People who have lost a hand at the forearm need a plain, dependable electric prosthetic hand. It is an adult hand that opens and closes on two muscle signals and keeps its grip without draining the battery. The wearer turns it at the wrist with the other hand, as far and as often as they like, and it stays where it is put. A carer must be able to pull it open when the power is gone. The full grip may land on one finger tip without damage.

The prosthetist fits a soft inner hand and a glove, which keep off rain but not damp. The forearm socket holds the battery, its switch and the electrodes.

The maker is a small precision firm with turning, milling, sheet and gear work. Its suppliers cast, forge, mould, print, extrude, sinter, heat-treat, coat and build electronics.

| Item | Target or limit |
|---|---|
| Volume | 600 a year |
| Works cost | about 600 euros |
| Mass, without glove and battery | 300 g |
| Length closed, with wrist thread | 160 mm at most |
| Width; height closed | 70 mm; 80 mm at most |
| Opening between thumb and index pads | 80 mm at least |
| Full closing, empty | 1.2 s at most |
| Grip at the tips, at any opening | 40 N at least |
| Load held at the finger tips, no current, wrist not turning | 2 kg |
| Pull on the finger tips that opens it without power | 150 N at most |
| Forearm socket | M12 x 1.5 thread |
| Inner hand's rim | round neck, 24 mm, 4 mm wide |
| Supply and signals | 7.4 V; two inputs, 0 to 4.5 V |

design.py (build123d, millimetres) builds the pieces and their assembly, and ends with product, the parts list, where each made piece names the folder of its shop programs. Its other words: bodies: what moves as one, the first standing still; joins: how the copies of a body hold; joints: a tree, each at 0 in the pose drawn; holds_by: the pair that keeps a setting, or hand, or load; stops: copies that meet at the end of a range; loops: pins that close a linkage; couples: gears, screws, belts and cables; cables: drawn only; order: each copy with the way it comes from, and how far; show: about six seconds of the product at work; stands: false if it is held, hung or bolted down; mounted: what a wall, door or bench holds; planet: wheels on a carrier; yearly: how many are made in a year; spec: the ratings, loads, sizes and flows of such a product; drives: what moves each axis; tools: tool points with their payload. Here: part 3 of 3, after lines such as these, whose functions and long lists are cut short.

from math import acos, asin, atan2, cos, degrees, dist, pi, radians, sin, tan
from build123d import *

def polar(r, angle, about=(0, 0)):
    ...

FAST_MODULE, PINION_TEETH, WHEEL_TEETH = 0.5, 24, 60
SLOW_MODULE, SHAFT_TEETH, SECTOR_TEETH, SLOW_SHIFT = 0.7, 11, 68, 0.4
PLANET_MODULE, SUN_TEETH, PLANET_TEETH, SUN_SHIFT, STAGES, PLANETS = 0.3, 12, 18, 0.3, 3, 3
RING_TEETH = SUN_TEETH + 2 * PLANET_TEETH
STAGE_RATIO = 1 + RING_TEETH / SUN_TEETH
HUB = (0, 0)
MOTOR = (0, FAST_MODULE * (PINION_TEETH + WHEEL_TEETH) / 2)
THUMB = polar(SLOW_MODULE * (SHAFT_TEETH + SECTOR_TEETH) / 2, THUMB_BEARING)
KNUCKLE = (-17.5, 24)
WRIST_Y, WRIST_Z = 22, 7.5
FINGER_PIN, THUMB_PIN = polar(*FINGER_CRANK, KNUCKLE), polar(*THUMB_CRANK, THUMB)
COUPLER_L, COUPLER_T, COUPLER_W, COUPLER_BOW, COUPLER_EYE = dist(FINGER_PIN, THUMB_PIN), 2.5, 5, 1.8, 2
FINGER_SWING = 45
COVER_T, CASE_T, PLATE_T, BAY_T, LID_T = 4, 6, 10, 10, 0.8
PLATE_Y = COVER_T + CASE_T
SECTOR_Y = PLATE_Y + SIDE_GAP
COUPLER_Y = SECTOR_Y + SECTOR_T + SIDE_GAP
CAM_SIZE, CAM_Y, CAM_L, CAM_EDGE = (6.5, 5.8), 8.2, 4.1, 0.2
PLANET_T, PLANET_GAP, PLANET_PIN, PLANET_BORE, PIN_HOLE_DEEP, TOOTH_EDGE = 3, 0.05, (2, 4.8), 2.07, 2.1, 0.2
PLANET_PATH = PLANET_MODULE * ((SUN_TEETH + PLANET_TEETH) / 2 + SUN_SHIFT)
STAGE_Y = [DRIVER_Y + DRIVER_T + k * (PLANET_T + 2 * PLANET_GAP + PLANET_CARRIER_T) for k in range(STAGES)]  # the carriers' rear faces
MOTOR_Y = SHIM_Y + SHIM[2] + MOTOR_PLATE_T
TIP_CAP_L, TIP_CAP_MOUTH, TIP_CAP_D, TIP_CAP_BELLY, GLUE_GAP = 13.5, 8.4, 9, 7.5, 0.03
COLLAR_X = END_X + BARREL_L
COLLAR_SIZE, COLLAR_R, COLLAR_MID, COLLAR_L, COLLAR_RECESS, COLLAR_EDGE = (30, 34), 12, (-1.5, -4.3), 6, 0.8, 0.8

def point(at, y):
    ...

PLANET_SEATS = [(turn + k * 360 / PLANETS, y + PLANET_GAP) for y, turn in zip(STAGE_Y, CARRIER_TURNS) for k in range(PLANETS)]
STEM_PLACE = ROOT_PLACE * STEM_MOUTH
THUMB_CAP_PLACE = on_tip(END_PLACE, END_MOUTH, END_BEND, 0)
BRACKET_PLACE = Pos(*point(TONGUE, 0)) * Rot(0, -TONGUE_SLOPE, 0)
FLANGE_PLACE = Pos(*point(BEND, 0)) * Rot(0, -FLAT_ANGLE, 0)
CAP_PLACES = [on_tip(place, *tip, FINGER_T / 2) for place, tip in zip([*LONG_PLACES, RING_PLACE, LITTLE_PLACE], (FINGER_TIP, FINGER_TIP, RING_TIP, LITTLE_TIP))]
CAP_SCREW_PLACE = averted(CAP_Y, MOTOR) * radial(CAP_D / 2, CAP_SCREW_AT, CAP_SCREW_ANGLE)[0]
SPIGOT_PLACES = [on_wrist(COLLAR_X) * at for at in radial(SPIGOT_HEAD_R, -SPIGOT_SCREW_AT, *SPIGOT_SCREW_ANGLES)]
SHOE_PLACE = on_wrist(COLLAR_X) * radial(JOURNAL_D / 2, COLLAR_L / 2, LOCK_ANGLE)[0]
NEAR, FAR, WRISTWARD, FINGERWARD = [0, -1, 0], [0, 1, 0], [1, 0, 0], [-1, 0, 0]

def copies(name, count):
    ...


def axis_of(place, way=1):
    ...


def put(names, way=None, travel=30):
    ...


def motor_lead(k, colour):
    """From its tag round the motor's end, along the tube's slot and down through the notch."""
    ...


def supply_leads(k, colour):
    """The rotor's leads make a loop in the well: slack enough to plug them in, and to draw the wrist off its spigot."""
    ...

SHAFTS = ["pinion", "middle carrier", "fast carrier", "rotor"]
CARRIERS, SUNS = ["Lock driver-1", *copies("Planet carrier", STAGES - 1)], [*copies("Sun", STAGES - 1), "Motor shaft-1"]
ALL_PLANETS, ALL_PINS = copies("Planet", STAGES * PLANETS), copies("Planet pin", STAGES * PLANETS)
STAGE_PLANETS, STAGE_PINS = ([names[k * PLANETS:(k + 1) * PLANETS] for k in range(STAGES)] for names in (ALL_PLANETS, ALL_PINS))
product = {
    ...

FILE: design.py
    "joins": [
        *[[a, "Chassis-1", "press"] for a in ("Motor tube-1", "Thumb axle-1", *copies("Knuckle bush", 2), *copies("Case dowel", 2))],
        *[[a, "Hub shaft-1", "press"] for a in ("Hub bearing inner-1", "Rear bearing inner-1")],
        ["Pinion bearing inner-1", "Lock pinion-1", "press"],
        ["Stop pin-1", "Gear case-1", "press"],
        ["Lead bush-1", "Chassis-1", "glue"],  # the silicone that covers the leads
        # The rubber bush turns the slip ring's rotor, lets it find its axis, and stays in the barrel when the wrist is drawn off
        *[["Cable bush-1", b, "press"] for b in ("Wrist barrel-1", "Slip ring rotor-1")],
        *[[a, "Motor tube-1", "press"] for a in ("Lock ring-1", "Ring gear-1")],
        *[[a, carrier, "press"] for carrier, pins in zip(CARRIERS, STAGE_PINS) for a in pins],
        *[[a, carrier, "press"] for carrier, a in zip(CARRIERS[1:], SUNS)],
        ["Motor pad-1", "Motor cap-1", "glue"],
        ["Thumb bush-1", "Thumb root-1", "press"],
        *[["Sector dowel-1", b, "glue"] for b in ("Thumb root-1", "Sector-1")],
        *[[a, "Sector-1", "press"] for a in ("Thumb bush-1", "Coupler pin-1")],
        *[[a, b, "glue"] for a, b in (("Clutch nut-1", "Hub shaft-1"), ("Spindle nut-1", "Wrist spindle-1"), ("Crank nut-1", "Crank pin-1"),
                                      ("Crank nut-2", "Crank pin-1"), ("Cap screw-1", "Motor cap-1"))],
        ["Thumb cap-1", "Thumb end-1", "glue"],
        *[[cap, bar, "glue"] for cap, bar in zip(copies("Finger cap", 4), (*copies("Finger", 2), "Ring finger-1", "Little finger-1"))],
        *[[a, "Wrist spindle-1", "glue"] for a in ("Slip ring stator-1", "Wrist socket-1")],
        *[[a, "Control board-1", "solder"] for a in ("Supply plug-1", "Motor plug-1")],
    ],
    "joints": [
        {"name": "wrist", "type": "hinge", "on": "socket", "moves": "palm", "at": point((COLLAR_X + COLLAR_L / 2, WRIST_Z), WRIST_Y), "axis": WRISTWARD, "holds_by": ["Thrust washer-1", "Wrist collar-1"]},
        {"name": "fingers", "type": "hinge", "on": "palm", "moves": "fingers", "at": point(KNUCKLE, PLATE_Y + PLATE_T / 2), "axis": FAR, "range": [0, FINGER_SWING]},
        {"name": "thumb", "type": "hinge", "on": "palm", "moves": "thumb", "at": point(THUMB, SECTOR_Y), "axis": NEAR},
        {"name": "coupler", "type": "hinge", "on": "fingers", "moves": "coupler", "at": point(FINGER_PIN, COUPLER_Y + COUPLER_T / 2), "axis": NEAR},
        {"name": "hub", "type": "hinge", "on": "palm", "moves": "hub", "at": point(HUB, PLATE_Y), "axis": NEAR},
        {"name": "pinion", "type": "hinge", "on": "palm", "moves": "pinion", "at": point(MOTOR, CAM_Y), "axis": NEAR},
        *[{"name": name, "type": "hinge", "on": "palm", "moves": name, "at": point(MOTOR, y), "axis": NEAR} for name, y in zip(SHAFTS[1:], [*STAGE_Y[1:], MOTOR_Y])],
        *[{"name": f"planet {k + 1}", "type": "hinge", "on": SHAFTS[k // PLANETS], "moves": f"planet {k + 1}", "at": point(polar(PLANET_PATH, way, MOTOR), y + PLANET_T / 2), "axis": NEAR}
          for k, (way, y) in enumerate(PLANET_SEATS)],
    ],
    "loops": [{"between": ["coupler", "thumb"], "at": point(THUMB_PIN, COUPLER_Y + COUPLER_T / 2), "axis": NEAR}],
    "couples": [
        {"follows": "hub", "drive": "thumb", "ratio": -SECTOR_TEETH / SHAFT_TEETH, "between": ["Hub shaft-1", "Sector-1"]},
        {"follows": "pinion", "drive": "hub", "ratio": -WHEEL_TEETH / PINION_TEETH, "between": ["Lock pinion-1", "Clutch wheel-1"]},
        *[{"follows": f"planet {k + 1}", "drive": SHAFTS[k // PLANETS], "ratio": -RING_TEETH / PLANET_TEETH, "between": [name, "Ring gear-1"], "planet": True} for k, name in enumerate(ALL_PLANETS)],
        *[{"follows": SHAFTS[k + 1], "drive": SHAFTS[k], "ratio": STAGE_RATIO, "between": [SUNS[k], STAGE_PLANETS[k][0]], "planet": True} for k in range(STAGES)],
    ],
    "stops": [*[{"joint": "fingers", "at": 0, "between": [cap, "Thumb cap-1"]} for cap in copies("Finger cap", 2)],
              {"joint": "fingers", "at": FINGER_SWING, "between": ["Sector-1", "Stop pin-1"]}],
    # 15,000 rpm unloaded and 5.2 mN m at the 1.1 A cut-off, through 125 x 60/24 x 68/11 = 1,932 at 60 % (the planetary gear 70 %): 46 degrees a second and 6 N m at the thumb.
    # The fingers turn 0.86 to 1.16 times as far, so they get 5 N m at least (half of it for good), and the tips pinch with 49 to 55 N.
    "drives": [{"joint": "fingers", "by": ["Motor-1", "Motor shaft-1"], "rated": 2.5, "peak": 5, "speed": 46, "brake": True}],
    "tools": [{"on": "Finger cap-1", "at": list((CAP_PLACES[0] * Pos(0, 0, TIP_CAP_BELLY)).position), "payload_kg": 2}],
    # What the board's circuit, still to be drawn, has to do:
    # Rail 7.4 V, held to 2 A by the controller: battery, its protection and the on/off switch in the forearm socket > wrist socket > slip ring > supply plug > fuse > bridge.
    # The fuse is resettable and holds 0.75 A: it passes a start and a grip, and ends a lasting stall in about a second, before the motor or the slip ring is hot.
    # Rail 5 V, 10 mA: regulator on the board > controller.
    # Motor: MOSFET bridge, which no state of its inputs shorts > motor plug > red and black leads.
    # Each start, opening or closing, frees the lock: the controller chops the bridge to 2 A, 0.82 N m, for a full 0.1 s. The loop of 2.8 ohm, warm, gives that down to 5.6 V.
    # The rollers drag for as long as a grip unwinds, so an opening start goes on until the current has fallen under 0.5 A, 0.6 s at most; should it meet the stop pin, the clutch slips.
    # Then it cuts off by the shunt, at 1.1 A closing and 0.6 A opening, or after 2 s. Once cut off, it starts only the other way, so no second start drives into the stop pin or tightens a grip.
    # Electrodes, open and close (in the forearm socket): white and yellow leads > slip ring > supply plug > two filtered inputs, which an open line pulls to rest.
    # The roller lock needs no current; the switch in the battery line stops the drive.
    "cables": [
        *[motor_lead(k, colour) for k, colour in enumerate(("red", "black"))],
        *[part for k, colour in enumerate(("red", "black", "white", "yellow")) for part in supply_leads(k, colour)],
    ],
    "order": [
        put("Chassis-1"),
        put("Knuckle bush-1", NEAR), put("Knuckle bush-2", FAR), put("Thumb axle-1", FAR),
        put(copies("Case dowel", 2), NEAR),
        # The lock is built on the upright pinion, in a nest that carries the ring: each roller and spring drops in view between cam and ring.
        {"group": "driver", "steps": [put("Lock driver-1"), put(STAGE_PINS[0], FAR)]},
        {"group": "tube", "steps": [put("Motor tube-1"), put("Ring gear-1", FAR, 50)]},
        {"group": "cartridge", "steps": [
            put("Lock pinion-1"), put("Lock ring-1", FAR), put(copies("Lock roller", 4), FAR), put(copies("Lock spring", 2), FAR),
            put("@driver", FAR), put("@tube", FAR)]},
        put("@cartridge", FAR, 50),
        # The index finger carries the crank pin and the captive coupler; middle finger and carrier slide onto the pin, and the axle lines them up before the second nut is tightened.
        {"group": "index", "steps": [put("Crank pin-1"), put("Coupler-1", NEAR), put("Finger-1", NEAR), put("Crank nut-1", NEAR)]},
        put("@index", NEAR, 40), put("Finger-2", FAR, 50), put("Carrier-1", FAR, 50), put("Knuckle axle-1", NEAR, 50), put("Crank nut-2", FAR, 40),
        {"group": "small fingers", "steps": [
            put("Finger bracket-1"), put(["Ring finger-1", "Little finger-1"], axis_of(BRACKET_PLACE, -1)), put(copies("Rivet", 4), axis_of(BRACKET_PLACE))]},
        put("@small fingers", axis_of(FLANGE_PLACE)), put(copies("Bracket screw", 3), axis_of(FLANGE_PLACE)),
        {"group": "shaft", "steps": [put("Hub shaft-1"), put(["Rear bearing outer-1", "Rear bearing inner-1"], FAR)]},
        put("@shaft", NEAR),
        # The thumb slides down its post, into mesh and with its pin into the coupler's eye.
        {"group": "thumb", "steps": [
            put("Sector-1"), put("Sector dowel-1", FAR), put("Coupler pin-1", FAR), put("Thumb root-1", NEAR), put("Thumb bush-1", FAR),
            put("Thumb stem-1", axis_of(STEM_PLACE)), *[put(n, axis_of(STEM_PLACE)) for n in copies("Stem nut", 2)], put("Thumb end-1", axis_of(STEM_PLACE)),
            put("Thumb cap-1", axis_of(THUMB_CAP_PLACE))]},
        put("@thumb", NEAR, 40),

        *[put(cap, axis_of(at), 15) for cap, at in zip(copies("Finger cap", 4), CAP_PLACES)],
        # The lock holds the wheel while the clutch is set by the shaft's slot.
        put("Backing disc-1", NEAR), put("Clutch wheel-1", NEAR), put("Friction disc-1", NEAR), put("Clutch spring-1", NEAR), put("Clutch nut-1", NEAR),
        # The front bearings are pressed on by their inner rings: an anvil backs the hub shaft, and another the driver, through the open tube.
        *[put([f"{name} bearing outer-1", f"{name} bearing inner-1"], NEAR) for name in ("Hub", "Pinion")],
        # With the tube's mouth upward, the greased stages drop in one after another, each turned until it meshes.
        put(STAGE_PLANETS[0], FAR, 50),
        *[step for k in range(1, STAGES) for step in (
            {"group": SHAFTS[k], "steps": [put(CARRIERS[k]), put(SUNS[k - 1], NEAR), put(STAGE_PINS[k], FAR)]}, put(f"@{SHAFTS[k]}", FAR, 50), put(STAGE_PLANETS[k], FAR, 50))],
        put("Gear shim-1", FAR, 50),
        {"group": "motor", "steps": [put(["Motor-1", "Motor shaft-1"]), put("Motor plate-1", NEAR), put(copies("Motor screw", 2), NEAR)]},
        put("@motor", FAR, 50),
        {"group": "cap", "steps": [put("Motor cap-1"), put("Motor pad-1", NEAR)]},
        put("@cap", FAR), put("Cap screw-1", axis_of(CAP_SCREW_PLACE), 10),
        {"group": "case", "steps": [put("Gear case-1"), put("Stop pin-1", FAR)]},
        put("@case", NEAR), put("Side cover-1", NEAR),
        put([*copies("Case screw", 3), "Cover screw-1"], NEAR), put("Cup washer-1", NEAR), put("Thumb screw-1", NEAR),
        put("Wrist barrel-1", WRISTWARD), put(copies("Barrel screw", 4), WRISTWARD),
        # The supply plug passes the hole first; the slit bush is closed round its leads and pushed in, and the rotor enters it as the wrist goes home.
        put("Cable bush-1", WRISTWARD),
        {"group": "wrist", "steps": [
            put("Wrist spindle-1"), put("Thrust washer-1", FINGERWARD), put("Wrist collar-1", FINGERWARD), put("Thrust washer-2", FINGERWARD), put("Keyed washer-1", FINGERWARD),
            put("Wrist spring-1", FINGERWARD), put("Spindle nut-1", FINGERWARD), put("Lock shoe-1", axis_of(SHOE_PLACE)), put("Lock screw-1", axis_of(SHOE_PLACE)),
            put(["Slip ring stator-1", "Slip ring rotor-1"], FINGERWARD), put("Wrist socket-1", WRISTWARD)]},
        put("@wrist", WRISTWARD),
        *[put(screw, axis_of(at), 15) for screw, at in zip(copies("Collar screw", 4), SPIGOT_PLACES)],
        {"group": "board", "steps": [put("Control board-1"), put(["Supply plug-1", "Motor plug-1"], FAR)]},
        put("@board", FAR, 50), put(copies("Board screw", 2), FAR, 50),
        put("Lead bush-1", FAR, 40), {"put": ["Bay lid-1"], "path": [[0, 5, 0], [0, 0, -45]]}, put(copies("Lid screw", 3), FAR, 50),
    ],
    "show": [
        {"move": {"fingers": FINGER_SWING}, "seconds": 1},
        {"move": {"wrist": -80}, "seconds": 1.2},
        {"move": {"fingers": 12}, "seconds": 0.8},
        {"move": {"wrist": 0}, "seconds": 1.2},
        {"move": {"fingers": FINGER_SWING}, "seconds": 0.8},
        {"move": {"fingers": 0}, "seconds": 1},
    ],
    "stands": False,
    "mounted": ["Wrist spindle-1"],
    "spec": {
        "grams": 300,
        "volts": 7.4,
        "mates": [["Wrist spindle-1", "M12x1.5"]],
        "loads": [{"on": "Finger cap-1", "newtons": 59, "way": [-0.8, 0, 0.6]}, {"on": "Thumb cap-1", "newtons": 59, "way": [0.3, 0, -0.95]},
                  {"on": "Finger cap-3", "newtons": 106, "way": [-0.53, 0, 0.85]}, {"on": "Finger cap-4", "newtons": 150, "way": [-0.39, 0, 0.92]}],  # the whole drive on one small finger
    },
}
